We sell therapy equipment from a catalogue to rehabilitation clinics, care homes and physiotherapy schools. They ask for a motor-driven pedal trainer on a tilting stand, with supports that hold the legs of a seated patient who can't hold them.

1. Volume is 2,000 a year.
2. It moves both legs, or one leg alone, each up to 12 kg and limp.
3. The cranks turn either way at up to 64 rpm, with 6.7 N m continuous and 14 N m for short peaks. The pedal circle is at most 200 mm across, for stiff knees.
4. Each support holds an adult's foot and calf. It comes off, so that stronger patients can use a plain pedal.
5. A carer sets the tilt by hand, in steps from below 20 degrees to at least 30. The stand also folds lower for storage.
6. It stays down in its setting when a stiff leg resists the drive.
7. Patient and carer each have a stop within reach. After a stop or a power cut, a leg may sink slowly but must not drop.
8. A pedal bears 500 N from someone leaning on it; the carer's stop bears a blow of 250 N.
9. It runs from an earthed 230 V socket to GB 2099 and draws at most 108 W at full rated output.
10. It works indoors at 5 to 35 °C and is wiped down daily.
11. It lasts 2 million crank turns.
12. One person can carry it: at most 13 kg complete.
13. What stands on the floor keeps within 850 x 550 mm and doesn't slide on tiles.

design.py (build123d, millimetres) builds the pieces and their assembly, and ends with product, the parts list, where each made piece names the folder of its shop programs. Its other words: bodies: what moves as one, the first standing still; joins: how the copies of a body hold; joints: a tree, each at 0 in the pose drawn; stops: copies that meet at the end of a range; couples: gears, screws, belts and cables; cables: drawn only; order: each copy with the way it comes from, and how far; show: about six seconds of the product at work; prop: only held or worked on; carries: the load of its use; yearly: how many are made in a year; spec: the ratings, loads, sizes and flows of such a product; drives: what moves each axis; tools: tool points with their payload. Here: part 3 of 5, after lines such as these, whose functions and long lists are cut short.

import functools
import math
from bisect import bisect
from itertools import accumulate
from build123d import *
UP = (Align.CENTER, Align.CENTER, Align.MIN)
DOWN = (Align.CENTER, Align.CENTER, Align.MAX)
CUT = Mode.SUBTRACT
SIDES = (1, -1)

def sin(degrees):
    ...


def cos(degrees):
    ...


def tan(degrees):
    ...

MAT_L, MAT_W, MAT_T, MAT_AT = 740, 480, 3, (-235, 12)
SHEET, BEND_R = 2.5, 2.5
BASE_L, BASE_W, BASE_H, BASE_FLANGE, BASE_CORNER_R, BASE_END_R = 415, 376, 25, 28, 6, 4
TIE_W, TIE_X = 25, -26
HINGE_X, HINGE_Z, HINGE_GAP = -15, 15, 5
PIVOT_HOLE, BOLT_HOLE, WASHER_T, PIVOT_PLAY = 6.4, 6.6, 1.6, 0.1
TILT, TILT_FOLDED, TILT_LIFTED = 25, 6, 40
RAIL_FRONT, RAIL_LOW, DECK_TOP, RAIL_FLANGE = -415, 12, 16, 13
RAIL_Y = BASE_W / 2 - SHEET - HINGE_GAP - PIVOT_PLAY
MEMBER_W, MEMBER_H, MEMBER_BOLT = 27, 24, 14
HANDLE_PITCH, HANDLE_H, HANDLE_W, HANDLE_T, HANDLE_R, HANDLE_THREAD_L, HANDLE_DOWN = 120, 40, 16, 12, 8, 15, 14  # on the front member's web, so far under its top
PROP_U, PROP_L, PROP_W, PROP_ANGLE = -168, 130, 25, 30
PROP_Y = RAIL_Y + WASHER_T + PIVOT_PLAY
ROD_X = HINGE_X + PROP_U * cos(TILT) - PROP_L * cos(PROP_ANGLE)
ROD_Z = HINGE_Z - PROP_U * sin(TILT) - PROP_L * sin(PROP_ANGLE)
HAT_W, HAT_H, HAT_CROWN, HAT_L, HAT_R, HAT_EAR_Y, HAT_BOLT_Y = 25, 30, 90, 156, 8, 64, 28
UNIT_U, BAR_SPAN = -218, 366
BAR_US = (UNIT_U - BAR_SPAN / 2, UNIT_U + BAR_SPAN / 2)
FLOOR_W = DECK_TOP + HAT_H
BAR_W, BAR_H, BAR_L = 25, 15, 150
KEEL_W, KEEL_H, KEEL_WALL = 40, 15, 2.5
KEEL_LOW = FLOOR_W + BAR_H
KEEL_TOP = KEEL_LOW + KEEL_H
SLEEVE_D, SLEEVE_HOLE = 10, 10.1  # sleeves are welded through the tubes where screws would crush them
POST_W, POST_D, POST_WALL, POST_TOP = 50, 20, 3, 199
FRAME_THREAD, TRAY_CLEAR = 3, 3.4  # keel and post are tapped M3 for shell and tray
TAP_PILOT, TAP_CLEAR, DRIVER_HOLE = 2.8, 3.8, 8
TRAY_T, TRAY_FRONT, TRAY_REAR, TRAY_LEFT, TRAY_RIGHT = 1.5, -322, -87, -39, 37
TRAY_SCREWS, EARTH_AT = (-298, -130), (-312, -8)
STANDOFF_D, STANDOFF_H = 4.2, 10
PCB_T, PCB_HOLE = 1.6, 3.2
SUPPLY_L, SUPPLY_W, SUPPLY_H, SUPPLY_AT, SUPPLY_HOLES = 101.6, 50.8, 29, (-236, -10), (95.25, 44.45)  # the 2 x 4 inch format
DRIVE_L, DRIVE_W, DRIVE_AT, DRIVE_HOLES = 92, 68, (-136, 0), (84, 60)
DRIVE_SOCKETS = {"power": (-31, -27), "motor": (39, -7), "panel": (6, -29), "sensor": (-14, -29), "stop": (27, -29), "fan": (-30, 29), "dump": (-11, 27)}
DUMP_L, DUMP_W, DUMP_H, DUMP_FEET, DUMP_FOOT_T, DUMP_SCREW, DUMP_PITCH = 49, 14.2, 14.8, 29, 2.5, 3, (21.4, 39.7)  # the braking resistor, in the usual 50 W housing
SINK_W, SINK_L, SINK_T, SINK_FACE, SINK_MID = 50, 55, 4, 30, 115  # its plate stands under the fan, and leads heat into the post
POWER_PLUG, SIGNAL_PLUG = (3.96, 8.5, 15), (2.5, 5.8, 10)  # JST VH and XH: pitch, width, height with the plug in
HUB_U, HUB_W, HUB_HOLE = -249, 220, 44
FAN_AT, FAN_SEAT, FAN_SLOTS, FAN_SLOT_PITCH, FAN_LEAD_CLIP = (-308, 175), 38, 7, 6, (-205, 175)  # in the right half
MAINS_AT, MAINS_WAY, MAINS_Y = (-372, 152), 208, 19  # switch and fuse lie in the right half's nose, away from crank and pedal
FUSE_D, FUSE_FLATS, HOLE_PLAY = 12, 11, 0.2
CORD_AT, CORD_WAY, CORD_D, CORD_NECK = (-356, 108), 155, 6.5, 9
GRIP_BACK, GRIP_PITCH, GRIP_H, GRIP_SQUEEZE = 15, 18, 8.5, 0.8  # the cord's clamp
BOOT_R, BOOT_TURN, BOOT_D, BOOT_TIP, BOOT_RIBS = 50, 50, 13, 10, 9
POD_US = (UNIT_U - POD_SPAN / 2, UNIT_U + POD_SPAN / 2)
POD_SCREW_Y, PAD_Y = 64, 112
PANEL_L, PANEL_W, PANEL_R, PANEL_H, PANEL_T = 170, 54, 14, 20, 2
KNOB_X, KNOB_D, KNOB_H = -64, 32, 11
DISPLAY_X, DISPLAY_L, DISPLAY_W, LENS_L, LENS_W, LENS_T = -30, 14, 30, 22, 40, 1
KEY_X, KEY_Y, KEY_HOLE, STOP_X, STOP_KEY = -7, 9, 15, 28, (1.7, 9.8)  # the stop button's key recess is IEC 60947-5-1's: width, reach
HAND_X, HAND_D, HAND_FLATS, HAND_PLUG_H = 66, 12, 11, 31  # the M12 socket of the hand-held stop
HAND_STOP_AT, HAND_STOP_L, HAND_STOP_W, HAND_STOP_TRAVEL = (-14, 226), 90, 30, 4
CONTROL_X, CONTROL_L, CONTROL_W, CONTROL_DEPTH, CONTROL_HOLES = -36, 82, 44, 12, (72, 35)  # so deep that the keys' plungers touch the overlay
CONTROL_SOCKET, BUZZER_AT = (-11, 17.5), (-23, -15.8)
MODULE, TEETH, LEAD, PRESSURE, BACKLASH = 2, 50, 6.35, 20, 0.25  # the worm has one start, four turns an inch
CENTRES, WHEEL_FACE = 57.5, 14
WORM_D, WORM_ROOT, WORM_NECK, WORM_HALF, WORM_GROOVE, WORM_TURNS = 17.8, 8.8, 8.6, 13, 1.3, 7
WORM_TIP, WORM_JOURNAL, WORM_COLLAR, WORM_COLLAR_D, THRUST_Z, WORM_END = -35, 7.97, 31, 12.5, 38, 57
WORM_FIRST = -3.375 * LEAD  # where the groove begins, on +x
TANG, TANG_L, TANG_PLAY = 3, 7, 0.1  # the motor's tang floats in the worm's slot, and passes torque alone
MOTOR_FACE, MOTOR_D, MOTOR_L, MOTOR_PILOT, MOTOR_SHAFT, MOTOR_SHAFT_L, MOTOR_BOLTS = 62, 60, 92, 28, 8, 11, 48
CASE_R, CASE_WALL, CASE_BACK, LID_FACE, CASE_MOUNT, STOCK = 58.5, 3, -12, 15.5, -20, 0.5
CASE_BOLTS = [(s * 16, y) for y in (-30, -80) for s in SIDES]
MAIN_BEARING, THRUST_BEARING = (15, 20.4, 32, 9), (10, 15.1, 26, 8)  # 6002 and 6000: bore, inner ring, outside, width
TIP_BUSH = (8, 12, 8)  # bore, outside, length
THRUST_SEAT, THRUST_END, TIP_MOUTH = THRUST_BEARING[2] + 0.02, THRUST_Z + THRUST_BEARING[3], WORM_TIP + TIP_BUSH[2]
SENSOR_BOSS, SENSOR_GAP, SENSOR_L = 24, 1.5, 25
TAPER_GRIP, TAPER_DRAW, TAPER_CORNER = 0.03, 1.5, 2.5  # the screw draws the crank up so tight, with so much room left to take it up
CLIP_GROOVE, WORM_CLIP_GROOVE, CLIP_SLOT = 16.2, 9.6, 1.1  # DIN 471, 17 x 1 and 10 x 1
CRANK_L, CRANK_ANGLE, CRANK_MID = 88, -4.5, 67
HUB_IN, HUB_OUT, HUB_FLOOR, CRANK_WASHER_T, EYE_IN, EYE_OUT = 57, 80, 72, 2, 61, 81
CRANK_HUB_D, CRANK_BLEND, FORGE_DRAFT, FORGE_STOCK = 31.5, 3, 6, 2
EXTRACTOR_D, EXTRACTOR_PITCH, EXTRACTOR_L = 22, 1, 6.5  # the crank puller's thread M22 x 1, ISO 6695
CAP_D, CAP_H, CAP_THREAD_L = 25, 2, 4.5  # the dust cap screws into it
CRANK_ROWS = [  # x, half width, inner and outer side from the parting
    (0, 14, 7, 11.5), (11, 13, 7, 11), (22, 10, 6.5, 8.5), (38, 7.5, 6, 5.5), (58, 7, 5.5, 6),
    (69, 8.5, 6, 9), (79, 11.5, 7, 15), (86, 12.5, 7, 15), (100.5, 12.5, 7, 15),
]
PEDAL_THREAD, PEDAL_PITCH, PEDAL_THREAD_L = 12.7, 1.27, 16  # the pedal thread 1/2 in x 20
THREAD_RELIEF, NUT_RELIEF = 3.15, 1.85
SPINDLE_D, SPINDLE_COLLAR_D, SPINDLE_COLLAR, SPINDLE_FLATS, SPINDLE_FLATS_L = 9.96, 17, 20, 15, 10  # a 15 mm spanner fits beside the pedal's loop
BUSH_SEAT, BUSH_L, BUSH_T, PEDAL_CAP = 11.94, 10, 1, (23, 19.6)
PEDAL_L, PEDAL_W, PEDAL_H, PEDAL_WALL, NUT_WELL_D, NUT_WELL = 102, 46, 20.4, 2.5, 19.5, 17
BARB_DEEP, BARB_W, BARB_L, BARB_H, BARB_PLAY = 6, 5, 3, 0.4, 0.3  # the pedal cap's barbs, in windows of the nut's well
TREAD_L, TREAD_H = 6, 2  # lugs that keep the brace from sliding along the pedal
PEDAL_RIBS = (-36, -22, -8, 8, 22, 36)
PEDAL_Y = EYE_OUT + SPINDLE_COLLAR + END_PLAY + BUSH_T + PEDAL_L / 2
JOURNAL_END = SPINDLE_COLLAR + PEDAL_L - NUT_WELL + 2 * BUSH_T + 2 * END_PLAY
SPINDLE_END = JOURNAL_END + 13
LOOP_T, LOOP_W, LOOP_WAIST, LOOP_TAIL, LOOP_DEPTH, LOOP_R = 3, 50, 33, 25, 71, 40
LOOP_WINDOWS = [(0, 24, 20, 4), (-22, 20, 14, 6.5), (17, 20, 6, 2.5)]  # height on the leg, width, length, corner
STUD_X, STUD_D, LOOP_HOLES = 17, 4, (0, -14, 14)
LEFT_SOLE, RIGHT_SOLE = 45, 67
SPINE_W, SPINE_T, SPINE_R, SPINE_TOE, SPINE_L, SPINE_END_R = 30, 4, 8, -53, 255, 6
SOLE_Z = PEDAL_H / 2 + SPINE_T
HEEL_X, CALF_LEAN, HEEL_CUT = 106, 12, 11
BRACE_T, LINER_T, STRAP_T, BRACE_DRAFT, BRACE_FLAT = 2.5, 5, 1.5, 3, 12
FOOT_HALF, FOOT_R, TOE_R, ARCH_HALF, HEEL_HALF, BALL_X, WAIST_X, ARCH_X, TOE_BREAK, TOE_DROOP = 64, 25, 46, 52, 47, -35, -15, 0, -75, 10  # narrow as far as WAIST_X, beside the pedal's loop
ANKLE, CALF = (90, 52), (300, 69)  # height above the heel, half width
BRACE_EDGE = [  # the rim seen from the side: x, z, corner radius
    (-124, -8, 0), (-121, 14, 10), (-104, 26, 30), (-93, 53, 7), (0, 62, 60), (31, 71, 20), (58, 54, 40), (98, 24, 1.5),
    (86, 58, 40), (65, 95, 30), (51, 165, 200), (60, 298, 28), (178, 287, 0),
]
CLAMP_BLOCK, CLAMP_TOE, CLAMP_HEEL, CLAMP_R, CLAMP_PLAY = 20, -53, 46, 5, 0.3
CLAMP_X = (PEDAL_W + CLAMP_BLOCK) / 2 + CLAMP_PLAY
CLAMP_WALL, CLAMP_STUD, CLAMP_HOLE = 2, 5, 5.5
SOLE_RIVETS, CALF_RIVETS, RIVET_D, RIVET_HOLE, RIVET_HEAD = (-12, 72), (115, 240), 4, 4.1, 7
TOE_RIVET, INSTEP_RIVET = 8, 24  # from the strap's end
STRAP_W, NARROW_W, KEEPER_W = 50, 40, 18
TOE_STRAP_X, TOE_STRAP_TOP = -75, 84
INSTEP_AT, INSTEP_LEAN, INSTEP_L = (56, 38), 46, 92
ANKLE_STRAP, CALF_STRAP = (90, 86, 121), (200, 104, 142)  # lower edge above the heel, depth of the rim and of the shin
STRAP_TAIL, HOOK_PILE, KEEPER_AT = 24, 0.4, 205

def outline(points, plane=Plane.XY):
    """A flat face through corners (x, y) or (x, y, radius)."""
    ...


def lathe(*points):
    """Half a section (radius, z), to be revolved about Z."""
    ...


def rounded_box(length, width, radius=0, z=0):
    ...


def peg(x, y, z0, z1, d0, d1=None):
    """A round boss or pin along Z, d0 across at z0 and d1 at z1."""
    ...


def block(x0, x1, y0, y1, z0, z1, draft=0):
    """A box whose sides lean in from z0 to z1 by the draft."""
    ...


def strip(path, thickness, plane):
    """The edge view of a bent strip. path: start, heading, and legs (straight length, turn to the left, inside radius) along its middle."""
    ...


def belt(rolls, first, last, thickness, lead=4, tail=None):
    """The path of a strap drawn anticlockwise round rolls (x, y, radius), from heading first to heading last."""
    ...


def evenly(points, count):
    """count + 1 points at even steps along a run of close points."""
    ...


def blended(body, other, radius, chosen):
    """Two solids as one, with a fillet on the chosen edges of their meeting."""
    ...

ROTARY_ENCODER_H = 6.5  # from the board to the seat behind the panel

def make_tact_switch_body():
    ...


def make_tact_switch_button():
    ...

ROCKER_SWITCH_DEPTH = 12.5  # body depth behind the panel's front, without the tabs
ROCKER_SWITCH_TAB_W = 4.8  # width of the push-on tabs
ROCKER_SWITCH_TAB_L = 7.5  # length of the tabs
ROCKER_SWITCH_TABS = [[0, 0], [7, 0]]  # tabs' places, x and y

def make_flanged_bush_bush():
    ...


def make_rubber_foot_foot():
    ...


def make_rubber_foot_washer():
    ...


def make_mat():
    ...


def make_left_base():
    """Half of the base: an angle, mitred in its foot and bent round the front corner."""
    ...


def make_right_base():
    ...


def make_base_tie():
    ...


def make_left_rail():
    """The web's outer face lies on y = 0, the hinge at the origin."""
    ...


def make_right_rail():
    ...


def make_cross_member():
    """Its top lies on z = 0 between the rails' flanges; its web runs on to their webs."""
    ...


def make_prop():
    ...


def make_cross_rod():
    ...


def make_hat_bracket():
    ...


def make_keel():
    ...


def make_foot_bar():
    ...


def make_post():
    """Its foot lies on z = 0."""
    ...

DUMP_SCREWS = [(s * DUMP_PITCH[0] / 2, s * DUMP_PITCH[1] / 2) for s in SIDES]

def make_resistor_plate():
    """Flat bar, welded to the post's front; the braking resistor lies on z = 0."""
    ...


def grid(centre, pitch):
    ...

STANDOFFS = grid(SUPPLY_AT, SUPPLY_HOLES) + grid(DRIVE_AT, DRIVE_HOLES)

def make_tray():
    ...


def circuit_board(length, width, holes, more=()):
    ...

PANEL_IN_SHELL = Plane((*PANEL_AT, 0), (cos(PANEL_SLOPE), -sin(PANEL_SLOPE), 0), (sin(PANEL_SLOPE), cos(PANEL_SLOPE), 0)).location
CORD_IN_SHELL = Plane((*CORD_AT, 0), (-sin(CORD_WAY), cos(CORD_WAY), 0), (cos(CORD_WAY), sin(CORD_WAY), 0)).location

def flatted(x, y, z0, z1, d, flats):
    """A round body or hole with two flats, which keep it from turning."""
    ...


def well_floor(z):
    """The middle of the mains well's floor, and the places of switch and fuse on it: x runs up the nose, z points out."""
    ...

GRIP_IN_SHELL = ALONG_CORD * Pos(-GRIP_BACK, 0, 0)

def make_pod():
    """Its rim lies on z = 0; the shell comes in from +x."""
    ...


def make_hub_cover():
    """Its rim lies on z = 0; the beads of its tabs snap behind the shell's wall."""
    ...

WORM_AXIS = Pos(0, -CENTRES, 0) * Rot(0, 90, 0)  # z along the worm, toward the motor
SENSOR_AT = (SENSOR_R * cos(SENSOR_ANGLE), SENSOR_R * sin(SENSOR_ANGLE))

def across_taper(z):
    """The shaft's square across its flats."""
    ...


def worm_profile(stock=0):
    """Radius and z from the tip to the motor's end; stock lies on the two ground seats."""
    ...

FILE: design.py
def make_worm():
    """Right-handed; z = 0 lies under the crankshaft. Its ball bearing takes the thrust both ways, and its tip floats in a bush."""
    r, root, first, profile = WORM_D / 2, WORM_ROOT / 2, WORM_FIRST, worm_profile()
    flare, slot = (r + 0.3 - root) * tan(PRESSURE), (TANG + TANG_PLAY) / 2
    groove = lathe((root, first - WORM_GROOVE / 2), (r + 0.3, first - WORM_GROOVE / 2 - flare), (r + 0.3, first + WORM_GROOVE / 2 + flare), (root, first + WORM_GROOVE / 2))
    turn = Solid.sweep(groove, Wire([Edge.make_helix(LEAD, LEAD, root, center=(0, 0, first))]), is_frenet=True)
    with BuildPart() as worm:
        revolve(lathe((0, profile[0][1]), *profile, (0, WORM_END)), Axis.Z)
        for k in range(WORM_TURNS):
            add(Pos(0, 0, k * LEAD) * turn, mode=CUT)
        revolve(lathe((WORM_CLIP_GROOVE / 2, THRUST_END), (r, THRUST_END), (r, THRUST_END + CLIP_SLOT), (WORM_CLIP_GROOVE / 2, THRUST_END + CLIP_SLOT)), Axis.Z, mode=CUT)
        add(block(-r, r, -slot, slot, WORM_END - TANG_L, WORM_END), mode=CUT)
    return worm.part


def crank_section(x, half, inner, outer, slant=1):
    """A rounded section of the forging, with draft each side of the parting. slant: how squarely it cuts the flank."""
    edges = []
    for high in (outer, -inner):
        lean = min(abs(high) * tan(FORGE_DRAFT) / slant, 0.7 * half)
        fine = [Vector(x, (half - lean * (r := abs(sin(k * 0.9)) ** 0.6 if 0 < k < 200 else 0)) * math.copysign(abs(cos(k * 0.9)) ** 0.6, 100 - k), CRANK_MID + high * r) for k in range(201)]
        points = evenly(fine, 10)
        ways = [Vector(0, -lean, way * high).normalized() * (points[1] - points[0]).length for way in SIDES]
        edges.append(Edge.make_spline(points, ways, parameters=list(range(11)), scale=False))
    return Wire(edges)


@functools.cache
def crank_forging():
    x, half, inner, outer = CRANK_ROWS[-1]
    eye = [(x - half * (1 - cos(a)), half * sin(a), inner * (k := 1 - (1 - sin(a)) ** 2), outer * k, sin(a)) for a in (70, 55, 40, 27, 15, 5)]
    low, high = ((CRANK_HUB_D / 2 - abs(z - CRANK_MID) * tan(FORGE_DRAFT), z, FORGE_STOCK) for z in (HUB_IN - FORGE_STOCK, HUB_OUT + FORGE_STOCK))
    hub = Rot(0, 0, 180) * Solid.revolve(lathe((0, low[1]), low, (CRANK_HUB_D / 2, CRANK_MID), high, (0, high[1])), 360, Axis.Z)
    arm = Solid.make_loft([crank_section(*row) for row in CRANK_ROWS[:-1] + eye])
    parting, off_parting = Plane.XY.offset(CRANK_MID), lambda edge: abs(edge.center().Z - CRANK_MID) > 1
    outer_half, inner_half = (blended(hub.split(parting, side), arm.split(parting, side), CRANK_BLEND, off_parting) for side in (Keep.TOP, Keep.BOTTOM))
    return outer_half.fuse(inner_half).solid()


def crank():
    """z is measured from the middle of the crankshaft."""
    with BuildPart() as arm:
        add(crank_forging())
        for x, inner, outer in ((0, HUB_IN, HUB_OUT), (CRANK_L, EYE_IN, EYE_OUT)):
            add([peg(x, 0, inner - 5, inner, 40), peg(x, 0, outer, outer + 5, 40)], mode=CUT)
        add([peg(0, 0, HUB_FLOOR, HUB_OUT, EXTRACTOR_D - EXTRACTOR_PITCH), peg(0, 0, HUB_OUT - EXTRACTOR_L, HUB_OUT, EXTRACTOR_D)], mode=CUT)
        add(peg(CRANK_L, 0, EYE_IN, EYE_OUT, PEDAL_THREAD), mode=CUT)
        loft([rounded_box(side := across_taper(z) - TAPER_GRIP, side, TAPER_CORNER, z) for z in (HUB_IN, HUB_FLOOR)], ruled=True, mode=CUT)
    return arm.part


def make_left_crank():
    return crank()


def make_right_crank():
    return crank()


def make_crank_cap():
    """A bicycle's dust cap; its head lies on z = 0, and the notches in its rim turn it."""
    r, rim = EXTRACTOR_D / 2, CAP_D / 2
    with BuildPart() as cap:
        revolve(lathe(
            (0, CAP_H), (rim / 2, CAP_H, 60), (rim, CAP_H / 2, 0.5), (rim, 0), (r, 0), (r, 0.6 - CAP_THREAD_L), (r - 0.6, -CAP_THREAD_L), (r - 2, -CAP_THREAD_L), (r - 2, -0.5), (0, -0.5)), Axis.Z)
        with PolarLocations(rim, 2):
            Box(2, 3, CAP_H, align=UP, mode=CUT)
    return cap.part


def spindle():
    """z = 0 is the shoulder that seats on the crank."""
    thread, collar, journal = PEDAL_THREAD / 2, SPINDLE_COLLAR_D / 2, SPINDLE_D / 2
    with BuildPart() as pin:
        revolve(lathe(
            (0, -PEDAL_THREAD_L), (thread - 1, -PEDAL_THREAD_L), (thread, 1 - PEDAL_THREAD_L), (thread, -THREAD_RELIEF), (thread - 1, -THREAD_RELIEF), (thread - 1, 0), (collar, 0),
            (collar, SPINDLE_COLLAR), (journal, SPINDLE_COLLAR), (journal, JOURNAL_END - 0.3), (journal - 0.3, JOURNAL_END), (3.2, JOURNAL_END),
            (3.2, JOURNAL_END + NUT_RELIEF), (4, JOURNAL_END + NUT_RELIEF), (4, SPINDLE_END - 0.9), (3.1, SPINDLE_END), (0, SPINDLE_END)), Axis.Z)
        with Locations(*[(0, s * (SPINDLE_FLATS / 2 + 2), 0) for s in SIDES]):
            Box(SPINDLE_COLLAR_D, 4, SPINDLE_FLATS_L, align=UP, mode=CUT)
    return pin.part


def make_left_spindle():
    return spindle()


def make_right_spindle():
    return spindle()


ALONG_PEDAL = Rot(-90, 0, 0)  # turns z to +y, the pedal's outer end


def pedal_bore():
    end, seat = PEDAL_L / 2, BUSH_SEAT / 2
    return ALONG_PEDAL * Solid.revolve(lathe(
        (0, -end), (seat, -end), (seat, BUSH_L - BUSH_T - end), (seat - 0.6, 0), (seat, end - NUT_WELL - BUSH_L + BUSH_T), (seat, end - NUT_WELL),
        (NUT_WELL_D / 2 - 0.1, end - NUT_WELL), (NUT_WELL_D / 2, end - 6), (NUT_WELL_D / 2, end), (0, end)), 360, Axis.Z)


def make_pedal_body():
    end, half, well = PEDAL_L / 2, PEDAL_W / 2, NUT_WELL_D / 2 + 2.2
    stud = Solid.revolve(lathe((0, end - 1), (STUD_D / 2, end - 1), (STUD_D / 2, end + LOOP_T), (STUD_D / 2 + 0.8, end + LOOP_T), (STUD_D / 2 - 0.5, end + LOOP_T + 2), (0, end + LOOP_T + 2)), 360, Axis.Z)
    ribs = [PEDAL_WALL - end - 0.7, *PEDAL_RIBS, end - PEDAL_WALL + 0.7]
    bays = [(a + 1, b - 1) for a, b in zip(ribs, ribs[1:])]
    with BuildPart() as pedal:
        for s in SIDES:
            loft([rounded_box(PEDAL_W, PEDAL_L, 2), rounded_box(PEDAL_W - 0.4, PEDAL_L - 0.3, 2, s * PEDAL_H / 2)], ruled=True)
            add([block(PEDAL_WALL - half + 0.2, half - PEDAL_WALL - 0.2, a, b, s * (PEDAL_H / 2 + 0.1), s * PEDAL_WALL / 2, 1) for a, b in bays], mode=CUT)
        add(ALONG_PEDAL * Solid.revolve(lathe((0, 1 - end), (BUSH_SEAT / 2 + 2.3, 1 - end), (BUSH_SEAT / 2 + 2.3, end - NUT_WELL - 3), (well, end - NUT_WELL - 2), (well, end - 0.3), (0, end)), 360, Axis.Z))
        add([Pos(x * STUD_X, 0, 0) * Rot(90 * s, 0, 0) * stud for x in SIDES for s in SIDES])
        for s in SIDES:
            add([Pos(*at, 0) * block(-0.9, 0.9, -TREAD_L / 2, TREAD_L / 2, s * (PEDAL_H / 2 - 1), s * (PEDAL_H / 2 + TREAD_H), 2)
                 for at in grid((0, 0), (PEDAL_W - PEDAL_WALL - 0.2, SPINE_W + 2 * CLAMP_PLAY + TREAD_L))])
        add(pedal_bore(), mode=CUT)
        add([block(-BARB_W / 2 - 1, BARB_W / 2 + 1, end - BARB_DEEP - BARB_L - 0.6, end - BARB_DEEP + BARB_PLAY + 0.1, s * (well + 0.1), s * (well - 4), 2) for s in SIDES], mode=CUT)
    return pedal.part


def make_pedal_cap():
    """Its head lies on z = 0, in the loop's window; two barbs hold it in the nut's well."""
    r, crest, tip = NUT_WELL_D / 2 - 0.05, NUT_WELL_D / 2 + BARB_H, -BARB_DEEP - BARB_L
    bead = Solid.revolve(lathe((0, -BARB_DEEP), (r, -BARB_DEEP), (crest, -BARB_DEEP - 0.25), (crest, -BARB_DEEP - 0.8), (r - 0.4, tip), (0, tip)), 360, Axis.Z)
    with BuildPart() as cap:
        loft([rounded_box(*PEDAL_CAP, 4), rounded_box(PEDAL_CAP[0] - 0.4, PEDAL_CAP[1] - 0.4, 4, LOOP_T + 1)], ruled=True)
        revolve(lathe((0, 0), (r, 0), (r, -BARB_DEEP), (r - 0.4, tip), (0, tip)), Axis.Z)
        add(bead & block(-BARB_W / 2, BARB_W / 2, -crest - 1, crest + 1, tip, 0))
        add(peg(0, 0, tip, LOOP_T - 1, 2 * r - 2.6, 2 * r - 3), mode=CUT)
    return cap.part


LOOP_PATH = ((-(PEDAL_L + LOOP_T) / 2, LOOP_TAIL), -90, [(LOOP_TAIL + LOOP_DEPTH - LOOP_R, 90, LOOP_R), (PEDAL_L - 2 * LOOP_R, 90, LOOP_R), (LOOP_TAIL + LOOP_DEPTH - LOOP_R, 0, 0)])
LOOP_SIDE = [(LOOP_W / 2, LOOP_TAIL, 10), (LOOP_W / 2, -16, 14), (LOOP_WAIST / 2, LOOP_R - LOOP_DEPTH + 1)]


def make_pedal_loop():
    side = LOOP_SIDE + [(LOOP_WAIST / 2, -LOOP_DEPTH - 2 * LOOP_T)]
    with BuildPart() as loop:
        extrude(strip(LOOP_PATH, LOOP_T, Plane.YZ), LOOP_W, both=True)
        extrude(outline(side + [(-p[0], *p[1:]) for p in side[::-1]], Plane.XZ), PEDAL_L, both=True, mode=Mode.INTERSECT)
        with BuildSketch(Plane.XZ):
            for z, width, length, radius in LOOP_WINDOWS:
                with Locations((0, z)):
                    RectangleRounded(width, length, radius)
            with Locations(*[(s * STUD_X, z) for s in SIDES for z in LOOP_HOLES]):
                Circle(STUD_D / 2)
        extrude(amount=PEDAL_L, both=True, mode=CUT)
    return loop.part


# ---------------------------------------------------------------- leg braces
BRACE_TILT = 45 - CALF_LEAN / 2
BRACE_PULL = Vector(-sin(BRACE_TILT), 0, cos(BRACE_TILT))  # halves the angle between foot and calf
CALF_FRAME = Plane((HEEL_X, 0, SOLE_Z), (0, 1, 0), (sin(CALF_LEAN), 0, cos(CALF_LEAN)))  # z up the calf, y toward the shin


def calf_half(height):
    return ANKLE[1] + (CALF[1] - ANKLE[1]) * (height - ANKLE[0]) / (CALF[0] - ANKLE[0])


def trough_section(at, way, half, radius, depth, wall):
    """A U that stands on at and opens along way, wall inside the brace's outer face."""
    r, flat = radius - wall, half - radius
    grip = 4 / 3 * tan((90 - BRACE_DRAFT) / 4) * r
    top = (flat + r * cos(BRACE_DRAFT), radius - r * sin(BRACE_DRAFT))
    corner = [(flat, wall), (flat + grip, wall), (top[0] - grip * sin(BRACE_DRAFT), top[1] - grip * cos(BRACE_DRAFT)), top]
    rim = (top[0] + (depth - top[1]) * tan(BRACE_DRAFT), depth)
    point = lambda p, s: at + way * p[1] + Vector(0, s * p[0], 0)
    return Wire([
        Edge.make_line(point(corner[0], -1), point(corner[0], 1)), Edge.make_bezier(*(point(p, 1) for p in corner)), Edge.make_line(point(top, 1), point(rim, 1)),
        Edge.make_line(point(rim, 1), point(rim, -1)), Edge.make_line(point(rim, -1), point(top, -1)), Edge.make_bezier(*(point(p, -1) for p in corner[::-1]))])


@functools.cache
def trough(wall):
    """Foot and calf as one solid, wall inside the brace's outer face."""
    up, shin, mitre = Vector(0, 0, 1), CALF_FRAME.y_dir, BRACE_PULL / BRACE_PULL.Z
    calf, more = lambda height: CALF_FRAME.origin + CALF_FRAME.z_dir * height, wall / 5
    rows = [
        (Vector(-135, 0, SOLE_Z - TOE_DROOP * 1.2), up, FOOT_HALF, TOE_R, 80), (Vector(TOE_BREAK, 0, SOLE_Z), up, FOOT_HALF, FOOT_R, 80),
        (Vector(BALL_X, 0, SOLE_Z), up, FOOT_HALF, FOOT_R, 80), (Vector(WAIST_X, 0, SOLE_Z), up, ARCH_HALF, FOOT_R, 80),
        (Vector(ARCH_X, 0, SOLE_Z), up, ARCH_HALF, FOOT_R, 80),
        (Vector(HEEL_X - HEEL_CUT, 0, SOLE_Z), mitre, HEEL_HALF, FOOT_R, 70),
        (calf(HEEL_CUT), mitre, HEEL_HALF, FOOT_R, 70), (calf(ANKLE[0]), shin, ANKLE[1], ANKLE[1] - BRACE_FLAT, 100),
        (calf(CALF[0]), shin, CALF[1], CALF[1] - BRACE_FLAT, 125)]
    return Solid.make_loft([trough_section(at, way, half, radius, depth + more, wall) for at, way, half, radius, depth in rows], ruled=True)


def brace_trim(beyond=()):
    """All that lies under the brace's rim."""
    closing = beyond or [(BRACE_EDGE[-1][0], -20), (BRACE_EDGE[0][0], -20)]
    return Solid.extrude(outline(BRACE_EDGE + list(closing), Plane.XZ.offset(200)), (0, 400, 0))


SOLE_PLACES = [Pos(x, 0, SOLE_Z + BRACE_T) for x in SOLE_RIVETS]
CALF_PLACES = [CALF_FRAME.location * Pos(0, BRACE_T, height) * Rot(-90, 0, 0) for height in CALF_RIVETS]


def rivet_holes(places):
    return [place * peg(0, 0, -12, 1, RIVET_HOLE) for place in places]


def make_brace_shell():
    with BuildPart() as shell:
        add(trough(0))
        add(brace_trim(), mode=Mode.INTERSECT)
        add(trough(BRACE_T), mode=CUT)
        add(rivet_holes(SUNK_PLACES + INSTEP_PLACES), mode=CUT)
        add([place * peg(0, 0, (RIVET_D - RIVET_HEAD) / 2, 0.5, RIVET_D, RIVET_HEAD + 1) for place in SUNK_PLACES], mode=CUT)
    return shell.part


def make_brace_liner():
    with BuildPart() as liner:
        add(trough(BRACE_T))
        add(brace_trim(), mode=Mode.INTERSECT)
        add(trough(BRACE_T + LINER_T), mode=CUT)
    return liner.part


SPINE_KNEE = HEEL_X + (STRAP_T + SPINE_T / 2) / cos(CALF_LEAN) - SPINE_T / 2 * tan(CALF_LEAN)
SPINE_BEND = (SPINE_R + SPINE_T / 2) * tan(45 - CALF_LEAN / 2)
SPINE_PATH = ((SPINE_TOE, SOLE_Z - SPINE_T / 2), 0, [(SPINE_KNEE - SPINE_BEND - SPINE_TOE, 90 - CALF_LEAN, SPINE_R), (SPINE_L - SPINE_BEND, 0, 0)])

CLAMP_PATH = ((CLAMP_TOE + SPINE_T / 2, PEDAL_H / 2 - 1), -90, [(PEDAL_H - 1 - CLAMP_R, 90, CLAMP_R), (CLAMP_HEEL - CLAMP_TOE - SPINE_T - CLAMP_R, 0, 0)])


def make_spine():
    with BuildPart() as spine:
        extrude(strip(SPINE_PATH, SPINE_T, Plane.XZ), SPINE_W / 2, both=True)
        fillet(spine.edges().filter_by(lambda e: abs(e.length - SPINE_T) < 0.01 and (e.center().X < SPINE_TOE + 1 or e.center().Z > SPINE_L - 10)), SPINE_END_R)
        add(rivet_holes(SOLE_PLACES + CALF_PLACES), mode=CUT)
        with Locations(*[(s * CLAMP_X, 0, SOLE_Z) for s in SIDES]):
            Hole(CLAMP_STUD / 2, SPINE_T)
    return spine.part


def make_clamp_plate():
    with BuildPart() as plate:
        extrude(strip(CLAMP_PATH, SPINE_T, Plane.XZ), SPINE_W / 2, both=True)
        fillet(plate.edges().filter_by(Axis.Z).group_by(Axis.X)[-1], SPINE_END_R)
        with Locations(*[(s * CLAMP_X, 0, -PEDAL_H / 2) for s in SIDES]):
            Hole(CLAMP_HOLE / 2, SPINE_T)
    return plate.part


def make_clamp_block():
    with BuildPart() as spacer:
        with BuildSketch(Plane.XZ):
            Rectangle(CLAMP_BLOCK, CLAMP_BLOCK)
            Rectangle(CLAMP_BLOCK - 2 * CLAMP_WALL, CLAMP_BLOCK - 2 * CLAMP_WALL, mode=CUT)
        extrude(amount=SPINE_W / 2, both=True)
        Cylinder(CLAMP_HOLE / 2, 2 * CLAMP_BLOCK, mode=CUT)
    return spacer.part


def over_the_leg(half, radius, rim, top, crown):
    """Rolls for a strap: the trough's corner, its rim and the limb's crown, on the +x side."""
    edge = half + (rim - radius) * tan(BRACE_DRAFT)
    return (half - radius, radius, radius), (edge - 5.9, rim, 6), (0, top - crown, crown)


def other_side(roll):
    return (-roll[0], *roll[1:])


def lapped(roll):
    return (*roll[:2], roll[2] + STRAP_T + HOOK_PILE)


def calf_strap_path(low, rim, top):
    """Right round the calf; its hook end laps its own start from rim to rim."""
    half = calf_half(low + STRAP_W)
    corner, edge, crown = over_the_leg(half, half - BRACE_FLAT, rim, top, half - 2)
    return belt([crown, other_side(edge), other_side(corner), corner, edge, lapped(crown)], 130, 216, STRAP_T, STRAP_TAIL)


def toe_strap_path(upper):
    """From its rivet under the sole across the foot; the loop half lies on the hook half, which comes from the other side."""
    corner, edge, crown = over_the_leg(FOOT_HALF, FOOT_R, 46, TOE_STRAP_TOP - SOLE_Z - STRAP_T, 50)
    return belt([corner, edge, lapped(crown) if upper else crown], 0, 196 if upper else 205, STRAP_T, 2 * TOE_RIVET, STRAP_TAIL + 10)


def instep_strap_path(upper):
    edge, crown = (HEEL_HALF - 0.8, 56, 6), (0, INSTEP_L - 44, 44)
    return belt([edge, lapped(crown) if upper else crown], 86, 218 if upper else 232, STRAP_T, 68, STRAP_TAIL)


def strap_rivet(path, along):
    """The rivet in a foot strap's first straight; its origin lies on the shell's inner face."""
    return Pos(*path[0], NARROW_W / 2) * Rot(0, 0, path[1]) * Pos(along, STRAP_T / 2 + BRACE_T, 0) * Rot(-90, 0, 0)


def square_on_wall(place):
    """That place, moved along its axis on to the shell's inner face and set square on it."""
    at, normal = min(trough(BRACE_T).find_intersection_points(place.z_axis), key=lambda hit: (hit[0] - place.position).length)
    return Plane(at, z_dir=-normal).location


TOE_STRAP = Plane((TOE_STRAP_X, 0, SOLE_Z), (0, 1, 0), (1, 0, 0)).location
INSTEP_STRAP = Plane((INSTEP_AT[0], 0, INSTEP_AT[1]), (0, 1, 0), (cos(INSTEP_LEAN), 0, sin(INSTEP_LEAN))).location * Pos(0, 0, -NARROW_W / 2)
HOOK_SIDE = Pos(0, 0, NARROW_W) * Rot(0, 180, 0)
TOE_PLACES = [TOE_STRAP * side * strap_rivet(toe_strap_path(True), TOE_RIVET) for side in (Pos(), HOOK_SIDE)]
INSTEP_PLACES = [square_on_wall(INSTEP_STRAP * side * strap_rivet(instep_strap_path(True), INSTEP_RIVET)) for side in (Pos(), HOOK_SIDE)]
SUNK_PLACES = SOLE_PLACES + CALF_PLACES + TOE_PLACES  # the leg lies on these heads, so they are flush


def keeper_path():
    half = calf_half(CALF_STRAP[0] + STRAP_W)
    corner, bar = (BRACE_FLAT, half - BRACE_FLAT, half - BRACE_FLAT + STRAP_T), (SPINE_W / 2, 2 - STRAP_T - SPINE_T, 2)
    return belt([other_side(corner), other_side(bar), bar, corner], 270 + BRACE_DRAFT, 90 - BRACE_DRAFT, STRAP_T)


def webbing(path, width):
    with BuildPart() as strap:
        extrude(strip(path, STRAP_T, Plane.XY), width, dir=(0, 0, 1))
    return strap.part


def foot_strap(path, rivet):
    with BuildPart() as strap:
        add(webbing(path, NARROW_W))
        add(rivet_holes([strap_rivet(path, rivet)]), mode=CUT)
    return strap.part


def make_toe_strap():
    return foot_strap(toe_strap_path(True), TOE_RIVET)


def make_toe_hook_strap():
    return foot_strap(toe_strap_path(False), TOE_RIVET)


def make_instep_strap():
    return foot_strap(instep_strap_path(True), INSTEP_RIVET)


def make_instep_hook_strap():
    return foot_strap(instep_strap_path(False), INSTEP_RIVET)


def make_keeper():
    return webbing(keeper_path(), KEEPER_W)


def riveted_strap(sizes, rivet):
    with BuildPart() as strap:
        add(webbing(calf_strap_path(*sizes), STRAP_W))
        with BuildSketch(Plane.XZ):
            with Locations((0, rivet - sizes[0])):
                Circle(RIVET_HOLE / 2)
        extrude(amount=2 * STRAP_T, both=True, mode=CUT)
    return strap.part


def make_ankle_strap():
    return riveted_strap(ANKLE_STRAP, CALF_RIVETS[0])


def make_calf_strap():
    return riveted_strap(CALF_STRAP, CALF_RIVETS[1])


# ---------------------------------------------------------------- bought parts
def shank(d, length, point=None):
    """Half the section of a screw below its head."""
    tip, taper = (0.1 * d, point) if point else (0.39 * d, 0.12 * d)
    return [(0, -length), (tip, -length), (d / 2, taper - length), (d / 2, 0)]


def make_pan_screw(d, length, head, high, point=None):
    with BuildPart() as screw:
        revolve(lathe(*shank(d, length, point), (head / 2, 0), (head / 2, high, 0.55 * high), (0, high)), Axis.Z)
        with Locations(*[Location((0, 0, high), (0, 0, turn)) for turn in (0, 90)]):
            Box(0.55 * head, 0.16 * d, 0.6 * high, align=DOWN, mode=CUT)
    return screw.part


def make_socket_screw(d, length, head, high, key, crown):
    with BuildPart() as screw:
        revolve(lathe(*shank(d, length), (head / 2, 0), (head / 2, high, crown), (0, high)), Axis.Z)
        with BuildSketch(Plane.XY.offset(high)):
            RegularPolygon(key / 2, 6, major_radius=False)
        extrude(amount=-0.55 * high, mode=CUT)
    return screw.part


def make_hexagon_bolt(d, length, flats, high):
    with BuildPart() as bolt:
        with BuildSketch():
            RegularPolygon(flats / 2, 6, major_radius=False)
        extrude(amount=high)
        revolve(lathe(*shank(d, length), (0, 0)), Axis.Z)
    return bolt.part


def make_nut(d, flats, high, collar=0):
    with BuildPart() as nut:
        with BuildSketch():
            RegularPolygon(flats / 2, 6, major_radius=False)
        extrude(amount=high)
        if collar:
            revolve(lathe((0, high), (0.47 * flats, high), (0.47 * flats, high + collar, 0.5 * collar), (0, high + collar)), Axis.Z)
        Cylinder(d / 2, high + collar, align=UP, mode=CUT)
    return nut.part


def make_ring(bore, outside, high):
    """A washer, a spacer, a stand-off, a magnet or a bearing's ring."""
    with BuildPart() as ring:
        Cylinder(outside / 2, high, align=UP)
        Cylinder(bore / 2, high, align=UP, mode=CUT)
    return ring.part


def make_pin(d, length):
    """A self-clinching stud."""
    with BuildPart() as pin:
        Cylinder(d / 2, length, align=UP)
        chamfer(pin.edges().sort_by(Axis.Z)[-1], 0.06 * d)
    return pin.part


def make_handle():
    """A bow handle; its feet lie on z = 0."""
    leg_l, span = HANDLE_H - HANDLE_R - HANDLE_T, HANDLE_PITCH - 2 * HANDLE_R - HANDLE_T
    path = ((-HANDLE_PITCH / 2, 0), 90, [(leg_l, -90, HANDLE_R), (span, -90, HANDLE_R), (leg_l, 0, 0)])
    with BuildPart() as handle:
        extrude(strip(path, HANDLE_T, Plane.YZ), HANDLE_W / 2, both=True)
        fillet(handle.edges().filter_by(lambda edge: abs(edge.center().X) > 1 and edge.center().Z > 1), 3)
        add([peg(0, s * HANDLE_PITCH / 2, -1, HANDLE_THREAD_L, 6) for s in SIDES], mode=CUT)
    return handle.part


def make_tip_bush():
    bore, r, length = TIP_BUSH[0] / 2, TIP_BUSH[1] / 2, TIP_BUSH[2]
    with BuildPart() as bush:
        revolve(lathe((bore, 0.3), (bore + 0.3, 0), (r - 0.4, 0), (r, 0.7), (r, length - 0.7), (r - 0.4, length), (bore + 0.3, length), (bore, length - 0.3)), Axis.Z)
    return bush.part


def make_rivet(grip, sunk=True):
    """A semi-tubular rivet as set, with a countersunk or a low flat head."""
    r, rim = RIVET_D / 2, RIVET_HEAD / 2
    head = [(0, 0), (rim, 0), (r, r - rim)] if sunk else [(0, 0.8), (rim + 0.5, 0.8, 0.7), (rim + 0.5, 0), (r, 0)]
    with BuildPart() as rivet:
        revolve(lathe(*head, (r, -grip), (rim + 0.5, -grip), (rim + 0.5, -grip - 1.2, 1.1), (0, -grip - 1.2)), Axis.Z)
    return rivet.part


MOTOR_BACK, MOTOR_GROMMET = MOTOR_FACE + MOTOR_L, (0, -20)


def make_motor_body():
    """Magnet can and end shields, along the worm's axis."""
    r, shaft = MOTOR_D / 2, MOTOR_SHAFT / 2 + 0.03
    with BuildPart() as motor:
        revolve(lathe(
            (shaft, MOTOR_FACE - 2.5), (MOTOR_PILOT / 2 - 0.4, MOTOR_FACE - 2.5), (MOTOR_PILOT / 2 - 0.02, MOTOR_FACE - 2.1), (MOTOR_PILOT / 2 - 0.02, MOTOR_FACE), (r, MOTOR_FACE, 1), (r, MOTOR_BACK, 1),
            (12, MOTOR_BACK), (12, MOTOR_BACK + 3, 1), (0, MOTOR_BACK + 3), (0, MOTOR_BACK - 1.9), (shaft, MOTOR_BACK - 1.9), (shaft, MOTOR_BACK - 8), (20.5, MOTOR_BACK - 8),
            (20.5, MOTOR_FACE + 8), (shaft, MOTOR_FACE + 8)), Axis.Z)
        add([peg(s * MOTOR_BOLTS / 2, 0, MOTOR_FACE, MOTOR_BACK, 5.3) for s in SIDES], mode=CUT)
        add(peg(*MOTOR_GROMMET, MOTOR_BACK, MOTOR_BACK + 2, 9))  # its two leads leave through this grommet
    return motor.part


def make_motor_rotor():
    r, tip = MOTOR_SHAFT / 2, MOTOR_FACE - MOTOR_SHAFT_L
    with BuildPart() as rotor:
        revolve(lathe(
            (0, tip), (r - 0.4, tip), (r, tip + 0.4), (r, MOTOR_FACE + 8.1), (6, MOTOR_FACE + 8.1), (6, MOTOR_FACE + 10), (18, MOTOR_FACE + 10, 4), (18, MOTOR_FACE + 18), (20, MOTOR_FACE + 18), (20, MOTOR_FACE + 58),
            (18, MOTOR_FACE + 58), (18, MOTOR_FACE + 66, 4), (9, MOTOR_FACE + 66), (9, MOTOR_BACK - 8.1), (r, MOTOR_BACK - 8.1), (r, MOTOR_BACK - 2), (0, MOTOR_BACK - 2)), Axis.Z)
        for s in SIDES:
            cheek = [(TANG / 2 - 0.5, tip), (TANG / 2, tip + 0.8), (TANG / 2, tip + TANG_L), (r + 1, tip + TANG_L), (r + 1, tip)]
            extrude(outline([(s * y, z) for y, z in cheek], Plane.YZ), r + 1, both=True, mode=CUT)
    return rotor.part


def make_hall_switch():
    with BuildPart() as switch:
        revolve(lathe((0, 0), (3.5, 0), (4, 0.5), (4, SENSOR_L - 2), (2.5, SENSOR_L - 2), (2.5, SENSOR_L), (0, SENSOR_L)), Axis.Z)
    return switch.part


SUPPLY_PLUG_X = SUPPLY_L / 2 - 6


def make_supply():
    with BuildPart() as supply:
        add(circuit_board(SUPPLY_L, SUPPLY_W, SUPPLY_HOLES))
        with Locations((-4, 0, PCB_T)):
            Box(27, 28, SUPPLY_H - 4, align=UP)  # transformer
        with Locations((-4, 20, PCB_T), (-4, -20, PCB_T)):
            Box(56, 3, SUPPLY_H - PCB_T, align=UP)  # heat sinks
        with Locations((24, 4, PCB_T)):
            Cylinder(9, SUPPLY_H - 3, align=UP)  # bulk capacitor
        with Locations((-28, 7, PCB_T), (-28, -7, PCB_T)):
            Cylinder(5, 20, align=UP)
        with Locations(*[(s * SUPPLY_PLUG_X, 0, PCB_T) for s in SIDES]):
            Box(POWER_PLUG[1], 3 * POWER_PLUG[0], POWER_PLUG[2], align=UP)  # mains in at +x, 24 V out at -x
    return supply.part


def make_socket(series, ways):
    """A polarised header with its plug in."""
    pitch, width, high = series
    with BuildPart() as socket:
        Box(pitch * (ways + 1) - 0.1, width, 0.65 * high, align=UP)
        Box(pitch * ways + 0.6, width - 1.6, high, align=UP)
        with Locations((0, width / 2 - 0.8, 0)):
            Box(pitch, 1.6, high - 1, align=UP)  # the key
    return socket.part


def make_braking_resistor():
    """A finned housing with two feet; both leads leave its -y end."""
    with BuildPart() as resistor:
        Box(DUMP_W, DUMP_L, DUMP_H, align=UP)
        chamfer(resistor.edges().filter_by(Axis.Y).group_by(Axis.Z)[-1], 2)
        with Locations((0, 0, DUMP_H)):
            with GridLocations(2.4, 0, 4, 1):
                Box(1.2, DUMP_L, 1.5, align=DOWN, mode=CUT)
        with Locations(*DUMP_SCREWS):
            Box(DUMP_FEET - DUMP_PITCH[0], DUMP_L - DUMP_PITCH[1], DUMP_FOOT_T, align=UP)
            Hole(PCB_HOLE / 2)
    return resistor.part


def make_display():
    with BuildPart() as display:
        Box(DISPLAY_L, DISPLAY_W, 7.2, align=UP)
        with Locations((0, 0, 7.2)):
            with GridLocations(0, DISPLAY_W / 4, 1, 4):
                Box(9, 5, 0.2, align=DOWN, mode=CUT)  # the digits
    return display.part


FUSE_DEEP, FUSE_CAP = 24, 4


def make_fuse_holder():
    with BuildPart() as holder:
        revolve(lathe((0, FUSE_CAP), (5.5, FUSE_CAP, 1), (5.5, 2), (7.5, 2), (7.5, 0), (6, 0), (6, -PANEL_T), (6.6, -PANEL_T - 0.3), (5.5, -8), (5, -FUSE_DEEP), (0, -FUSE_DEEP)), Axis.Z)
        add([block(s * FUSE_FLATS / 2, s * FUSE_D, -FUSE_D, FUSE_D, -FUSE_DEEP, 0) for s in SIDES], mode=CUT)
        with Locations((0, 0, FUSE_CAP)):
            Box(1.2, 12, 1.5, align=DOWN, mode=CUT)
        with Locations(*[(0, s * 3, -FUSE_DEEP) for s in SIDES]):
            Box(2.8, 0.5, 5, align=DOWN)
    return holder.part


RECEPTACLE_L = 16


def make_receptacle(width, thickness, length):
    """A fully insulated push-on receptacle for a tab of that size; its mouth lies on z = 0."""
    with BuildPart() as receptacle:
        Box(width + 2.4, thickness + 2.6, length + 1, align=DOWN)
        Cylinder(2, RECEPTACLE_L, align=DOWN)
        Box(width, thickness - 0.04, length, align=DOWN, mode=CUT)  # its rolled springs grip the tab
    return receptacle.part


def make_cord_grip():
    """A bridge that squeezes the cord's sheath on to its saddle."""
    with BuildPart() as grip:
        with BuildSketch():
            SlotCenterToCenter(GRIP_PITCH, 9, rotation=90)
            with GridLocations(0, GRIP_PITCH, 1, 2):
                Circle(TAP_CLEAR / 2, mode=CUT)
        extrude(amount=GRIP_H)
        Box(10, CORD_D + 1.5, CORD_D - GRIP_SQUEEZE, align=UP, mode=CUT)
    return grip.part


LOOM_R, LOOM_ANGLE, LOOM_TIES, BAND_W, BAND_T = 4.2, 20, (-168, -124), 4.8, 1.2  # leads tied along the motor's left side; the ties' u


def make_cable_tie():
    """Drawn tight round the motor and the leads, which lie at +x."""
    r, loom = MOTOR_D / 2, MOTOR_D / 2 + LOOM_R
    lean = math.degrees(math.acos((r - LOOM_R) / loom))
    with BuildPart() as tie:
        for more, mode in ((BAND_T, Mode.ADD), (0, CUT)):
            big, small = ([(x + (radius + more) * cos(lean), s * (radius + more) * sin(lean)) for s in SIDES] for x, radius in ((0, r), (loom, LOOM_R)))
            with BuildSketch():
                with BuildLine():
                    ThreePointArc(big[0], (-r - more, 0), big[1])
                    ThreePointArc(small[0], (loom + LOOM_R + more, 0), small[1])
                    Line(big[0], small[0])
                    Line(big[1], small[1])
                make_face()
            extrude(amount=BAND_W / 2, both=True, mode=mode)
        add(block(loom + LOOM_R + 0.2, loom + LOOM_R + 5, -4, 4, -3.8, 3.8))
    return tie.part


HAND_BARREL, HAND_NUT_H, HAND_BACK, HAND_PINS = 7.5, 2, 9, 5.4


def make_hand_socket():
    """z = 0 is the panel's face; its flange lies behind the panel."""
    with BuildPart() as socket:
        add([flatted(0, 0, -PANEL_T, HAND_BARREL, HAND_D, HAND_FLATS), peg(0, 0, -PANEL_T - 2, -PANEL_T, 15)])
        add([peg(0, s * HAND_PINS / 2, -HAND_BACK, -PANEL_T - 2, 1.8) for s in SIDES])
        add(peg(0, 0, -1, HAND_BARREL, 9.4), mode=CUT)
    return socket.part


def make_hand_plug():
    with BuildPart() as plug:
        revolve(lathe(
            (0, -1), (4.65, -1), (4.65, HAND_BARREL), (HAND_D / 2, HAND_BARREL), (HAND_D / 2, HAND_NUT_H + 0.5), (7.5, HAND_NUT_H + 0.5), (7.5, 11, 0.5), (6.5, 11),
            (6.5, HAND_PLUG_H - 11), (4.5, HAND_PLUG_H - 8), (4.5, HAND_PLUG_H, 1), (0, HAND_PLUG_H)), Axis.Z)
    return plug.part


def make_hand_stop_body():
    """Its lead enters at z = 0."""
    with BuildPart() as grip:
        add(peg(0, 0, 0, 12, 6, 10))
        extrude(rounded_box(HAND_STOP_W, HAND_STOP_W, 11, 12), HAND_STOP_L - 12, dir=(0, 0, 1))
        fillet(grip.faces().sort_by(Axis.Z)[-1].edges(), 3)
        add(peg(0, 0, HAND_STOP_L - 2 * HAND_STOP_TRAVEL, HAND_STOP_L, 13.2), mode=CUT)
    return grip.part


def make_hand_stop_button():
    low, rim = HAND_STOP_L - HAND_STOP_TRAVEL, HAND_STOP_L + HAND_STOP_TRAVEL + 1
    with BuildPart() as button:
        revolve(lathe((0, low), (6.5, low), (6.5, rim), (13, rim), (13, rim + 9, 5), (0, rim + 9)), Axis.Z)
    return button.part


BOOT_ROOT, BOOT_BACK = 1, -8


def along_boot(angle):
    return Pos(BOOT_R, 0, BOOT_ROOT) * Rot(0, angle, 0) * Pos(-BOOT_R, 0, 0)


def make_cord_boot():
    """Moulded on the cord, and bent by its weight; the shell's halves squeeze its square neck."""
    bend = Axis((BOOT_R, 0, BOOT_ROOT), (0, 1, 0))
    with BuildPart() as boot:
        extrude(rounded_box(BOOT_D, BOOT_D, 1, BOOT_BACK), 3.5, dir=(0, 0, 1))
        extrude(rounded_box(CORD_NECK + 0.3, CORD_NECK + 0.3, 0.5, BOOT_BACK), BOOT_ROOT - BOOT_BACK, dir=(0, 0, 1))
        revolve(along_boot(0) * Face(Wire.make_circle(CORD_NECK / 2 - 0.2)), bend, BOOT_TURN)
        for k in range(BOOT_RIBS):
            across = BOOT_D + (BOOT_TIP - BOOT_D) * k / (BOOT_RIBS - 1)
            add(along_boot((k + 0.3) * BOOT_TURN / BOOT_RIBS) * peg(0, 0, -1.4, 2, across))
        add(peg(0, 0, BOOT_BACK, BOOT_ROOT, CORD_D + 0.2), mode=CUT)
        revolve(along_boot(0) * Face(Wire.make_circle(CORD_D / 2 + 0.1)), bend, BOOT_TURN + 1, mode=CUT)
    return boot.part


PLUG_H, PLUG_L = 22, 52


def make_mains_plug():
    """Three flat pins, GB 2099; it lies on its side and its cord leaves along +x."""
    with BuildPart() as plug:
        extrude(outline([(0, -16, 2), (16, -16, 6), (32, -6), (32, 6), (16, 16, 6), (0, 16, 2)]), PLUG_H, dir=(0, 0, 1))
        add(Pos(0, 0, PLUG_H / 2) * Rot(0, 90, 0) * peg(0, 0, 30, PLUG_L, 12, 9))
        for y, z, turn, length in ((0, 17, 0, 21), (7.9, 6, 30, 18), (-7.9, 6, -30, 18)):
            add(Pos(0, y, z) * Rot(turn, 0, 0) * block(-length, 0, -0.75, 0.75, -3.2, 3.2))
    return plug.part


# ---------------------------------------------------------------- where everything lies
STAND = Pos(0, 0, MAT_T)
DECK = STAND * Pos(HINGE_X, 0, HINGE_Z) * Rot(0, TILT, 0)
SIDE = DECK * Rot(90, 0, 0)
GEAR = SIDE * Pos(HUB_U, HUB_W, 0)
WORM = GEAR * WORM_AXIS
PANEL = SIDE * PANEL_IN_SHELL
CONTROL = PANEL * Pos(CONTROL_X, 0, -CONTROL_DEPTH - PCB_T)
BOOT = SIDE * CORD_IN_SHELL
OVER = Rot(180, 0, 0)
TRAY = DECK * Pos(0, 0, KEEL_TOP)
SUPPLY = TRAY * Pos(*SUPPLY_AT, STANDOFF_H) * Rot(0, 0, 180)
DRIVE = TRAY * Pos(*DRIVE_AT, STANDOFF_H)
EARTH = TRAY * Pos(*EARTH_AT, TRAY_T) * Rot(0, 0, 180)
SENSOR = GEAR * Pos(*SENSOR_AT, WHEEL_FACE / 2 + SENSOR_GAP)
PLUG = Pos(-720, -45, 0)
FAN = SIDE * Pos(*FAN_AT, -FAN_SEAT) * Rot(0, 0, 90)
GRIP = SIDE * GRIP_IN_SHELL * Pos(0, 0, -CORD_D / 2)
HAND = PANEL * Pos(HAND_X, 0, 0)
HAND_STOP = STAND * Pos(*HAND_STOP_AT, HAND_STOP_W / 2) * Rot(0, -90, 0)
TIES = [WORM * Pos(0, 0, u - HUB_U) * Rot(0, 0, 180 - LOOM_ANGLE) for u in LOOM_TIES]

OUTWARD = [Rot(90, 0, 0), Rot(-90, 0, 0)]  # z to the left side, z to the right side
HINGES = [DECK * out for out in OUTWARD]
PIVOTS = [DECK * Pos(PROP_U, 0, 0) * out for out in OUTWARD]
PROPS = [DECK * Pos(PROP_U, 0, 0) * Rot(0, 180 - TILT - PROP_ANGLE, 0) * out for out in OUTWARD]
RAIL_NUT = RAIL_Y - SHEET - PIVOT_PLAY - WASHER_T
BARS = [DECK * Pos(u, 0, 0) for u in BAR_US]
HANDLE = BARS[0] * Pos(-MEMBER_BOLT, 0, DECK_TOP - HANDLE_DOWN) * Rot(0, -90, 0)
HANDLE_SCREWS = [BARS[0] * Pos(SHEET - MEMBER_BOLT, s * HANDLE_PITCH / 2, DECK_TOP - HANDLE_DOWN) * Rot(0, 90, 0) for s in SIDES]
HAT_EARS = [bar * Pos(0, s * HAT_EAR_Y, DECK_TOP) for bar in BARS for s in SIDES]
HAT_CROWNS = [bar * Pos(0, s * HAT_BOLT_Y, FLOOR_W) for bar in BARS for s in SIDES]
PODS = [DECK * Pos(u, 0, FLOOR_W) * Rot(0, 0, turn) for u, turn in zip(POD_US, (0, 180))]
PADS = [pod * Pos(0, s * PAD_Y, 0) for pod in PODS for s in SIDES]
KEYS = [PANEL * Pos(KEY_X, s * KEY_Y, -CONTROL_DEPTH) for s in SIDES]
ENCODER = PANEL * Pos(KNOB_X, 0, ROTARY_ENCODER_H - CONTROL_DEPTH)
STOP = PANEL * Pos(STOP_X, 0, 0)
ROCKER, FUSE = (SIDE * at for at in well_floor(-MAINS_Y)[1:])
SINK = SIDE * Pos(HUB_U - (POST_W + SINK_W) / 2, SINK_MID, -SINK_FACE)
ROCKER_TABS = [ROCKER * Pos(*at, -ROCKER_SWITCH_DEPTH) * Rot(0, 0, 90) for at in ROCKER_SWITCH_TABS]
FUSE_TABS = [FUSE * Pos(0, s * 3, -FUSE_DEEP) for s in SIDES]
SOCKETS = {name: DRIVE * Pos(*at, PCB_T) for name, at in DRIVE_SOCKETS.items()}
SOCKETS["control"] = CONTROL * Pos(*CONTROL_SOCKET, 0) * OVER

SHAFT = GEAR * Rot(0, 0, CRANK_ANGLE)
CRANKS = [SHAFT, SHAFT * Rot(0, 180, 0)]
SPINDLES = [crank_at * Pos(CRANK_L, 0, EYE_OUT) for crank_at in CRANKS]
SOLES = [Pos((pin * Pos(0, 0, PEDAL_Y - EYE_OUT)).position) * Rot(0, sole, 0) for pin, sole in zip(SPINDLES, (LEFT_SOLE, RIGHT_SOLE))]
PEDALS = [sole * Rot(0, 0, turn) for sole, turn in zip(SOLES, (180, 0))]
CLAMPS = [sole * Pos(s * CLAMP_X, 0, 0) for sole in SOLES for s in SIDES]
CALVES = [sole * CALF_FRAME.location for sole in SOLES]

if __name__ == "__main__":
    member, prop, hat, foot_bar, pod, hub_cover = make_cross_member(), make_prop(), make_hat_bracket(), make_foot_bar(), make_pod(), make_hub_cover()
    crank_cap, pedal_body, pedal_cap, pedal_loop, bush = make_crank_cap(), make_pedal_body(), make_pedal_cap(), make_pedal_loop(), make_flanged_bush_bush()
    spine, clamp_plate, clamp_block, brace_shell, brace_liner = make_spine(), make_clamp_plate(), make_clamp_block(), make_brace_shell(), make_brace_liner()
    toe_strap, instep_strap, ankle_strap, calf_strap, keeper = make_toe_strap(), make_instep_strap(), make_ankle_strap(), make_calf_strap(), make_keeper()
    toe_hook_strap, instep_hook_strap, cable_tie = make_toe_hook_strap(), make_instep_hook_strap(), make_cable_tie()
    hinge_screw, prop_screw, board_screw = make_pan_screw(6, 20, 12, 4.6), make_pan_screw(6, 16, 12, 4.6), make_pan_screw(3, 6, 5.6, 2.4)
    pod_screw, shell_screw, fan_screw = (make_pan_screw(3.5, length, 6.6, 2.9, 2.8) for length in (9.5, 16, 19))
    frame_screw = make_pan_screw(FRAME_THREAD, 8, 5.6, 2.4)
    small_screw, crank_screw = make_pan_screw(2.9, 9.5, 5.5, 2.4, 2.3), make_socket_screw(8, 20, 14, 4.4, 5, 3.8)
    lid_screw, motor_screw = (make_socket_screw(5, length, 8.5, 5, 4, 0.5) for length in (16, 100))
    button_screw, case_screw = (make_socket_screw(6, length, 10.5, 3.3, 4, 2.8) for length in (16, 30))
    deck_bolt, lock_nut, weld_nut, sleeve = make_hexagon_bolt(6, 16, 10, 4), make_nut(6, 10, 5.2, 1.8), make_ring(6, SLEEVE_D, BAR_H), make_ring(6.4, SLEEVE_D, POST_D)
    pedal_nut, clamp_nut, clamp_stud = make_nut(8, 13, 6.8, 2.4), make_nut(5, 8, 4.7, 1.5), make_pin(CLAMP_STUD, 40)
    washer, spacer, crank_washer, pedal_washer = make_ring(6.4, 12, WASHER_T), make_ring(6.4, 12, HINGE_GAP), make_ring(8.4, 18, CRANK_WASHER_T), make_ring(8.4, 16, WASHER_T)
    clamp_washer, standoff = make_ring(5.3, 10, 1), make_ring(3, STANDOFF_D, STANDOFF_H)
    inner_ring, outer_ring = make_ring(*MAIN_BEARING[:2], MAIN_BEARING[3]), make_ring(MAIN_BEARING[1] + 0.6, *MAIN_BEARING[2:])
    sole_rivet, calf_rivet = make_rivet(BRACE_T + SPINE_T), make_rivet(BRACE_T + STRAP_T + SPINE_T)
    toe_rivet, instep_rivet = make_rivet(BRACE_T + STRAP_T), make_rivet(BRACE_T + STRAP_T, False)
    switch_receptacle, fuse_receptacle = make_receptacle(ROCKER_SWITCH_TAB_W, 0.8, ROCKER_SWITCH_TAB_L), make_receptacle(2.8, 0.5, 5)
    pad, pad_washer, key_body, key_button = make_rubber_foot_foot(), make_rubber_foot_washer(), make_tact_switch_body(), make_tact_switch_button()
    power_socket, panel_socket = make_socket(POWER_PLUG, 2), make_socket(SIGNAL_PLUG, 8)
    assembly = Compound(children=[
        Pos(*MAT_AT, 0) * make_mat(),  # Mat-1
        STAND * make_left_base(),  # Left base-1
        STAND * make_right_base(),  # Right base-1
        STAND * Pos(TIE_X, 0, 0) * make_base_tie(),  # Base tie-1
        *[at * Pos(0, 0, BASE_W / 2) * hinge_screw for at in HINGES],  # Hinge screw
        *[at * Pos(0, 0, BASE_W / 2 - SHEET - HINGE_GAP) * spacer for at in HINGES],  # Hinge spacer
        *[at * Pos(0, 0, RAIL_NUT) * washer for at in HINGES + PIVOTS],  # Pivot washer
        *[at * Pos(0, 0, RAIL_NUT) * OVER * lock_nut for at in HINGES + PIVOTS],  # Pivot nut
        DECK * Pos(0, -RAIL_Y, 0) * make_left_rail(),  # Left rail-1
        DECK * Pos(0, RAIL_Y, 0) * make_right_rail(),  # Right rail-1
        *[at * Pos(0, 0, DECK_TOP) * member for at in BARS],  # Cross member
        HANDLE * make_handle(),  # Handle-1
        *[at * button_screw for at in HANDLE_SCREWS],  # Handle screw
        *[at * Pos(0, 0, PROP_Y) * prop for at in PROPS],  # Prop
        STAND * Pos(ROD_X, 0, ROD_Z) * OUTWARD[0] * make_cross_rod(),  # Cross rod-1
        *[at * Pos(0, 0, PROP_Y + SHEET) * prop_screw for at in PIVOTS],  # Prop screw
        *[at * Pos(0, 0, PROP_Y - WASHER_T) * washer for at in PIVOTS],  # Prop washer
        *[at * Pos(0, 0, DECK_TOP) * hat for at in BARS],  # Hat bracket
        *[at * Pos(0, 0, -SHEET) * OVER * deck_bolt for at in HAT_EARS],  # Deck bolt
        *[at * Pos(0, 0, SHEET) * lock_nut for at in HAT_EARS],  # Deck nut
        *[at * Pos(0, 0, -SHEET) * OVER * button_screw for at in HAT_CROWNS],  # Unit screw
        DECK * Pos(UNIT_U, 0, KEEL_LOW + KEEL_H / 2) * make_keel(),  # Keel-1
        *[at * Pos(0, 0, FLOOR_W + BAR_H / 2) * foot_bar for at in BARS],  # Foot bar
        *[at * weld_nut for at in HAT_CROWNS],  # Weld nut
        DECK * Pos(HUB_U, (KEEL_W + POST_D) / 2, KEEL_LOW) * make_post(),  # Post-1
        *[GEAR * Pos(*at, CASE_MOUNT - POST_D) * sleeve for at in CASE_BOLTS],  # Post sleeve
        SINK * make_resistor_plate(),  # Resistor plate-1
        SINK * make_braking_resistor(),  # Braking resistor-1
        *[SINK * Pos(*at, DUMP_FOOT_T) * board_screw for at in DUMP_SCREWS],  # Resistor screw
        TRAY * make_tray(),  # Tray-1
        *[TRAY * Pos(u, 0, TRAY_T) * board_screw for u in TRAY_SCREWS],  # Tray screw
        *[TRAY * Pos(*at, 0) * standoff for at in STANDOFFS],  # Stand-off
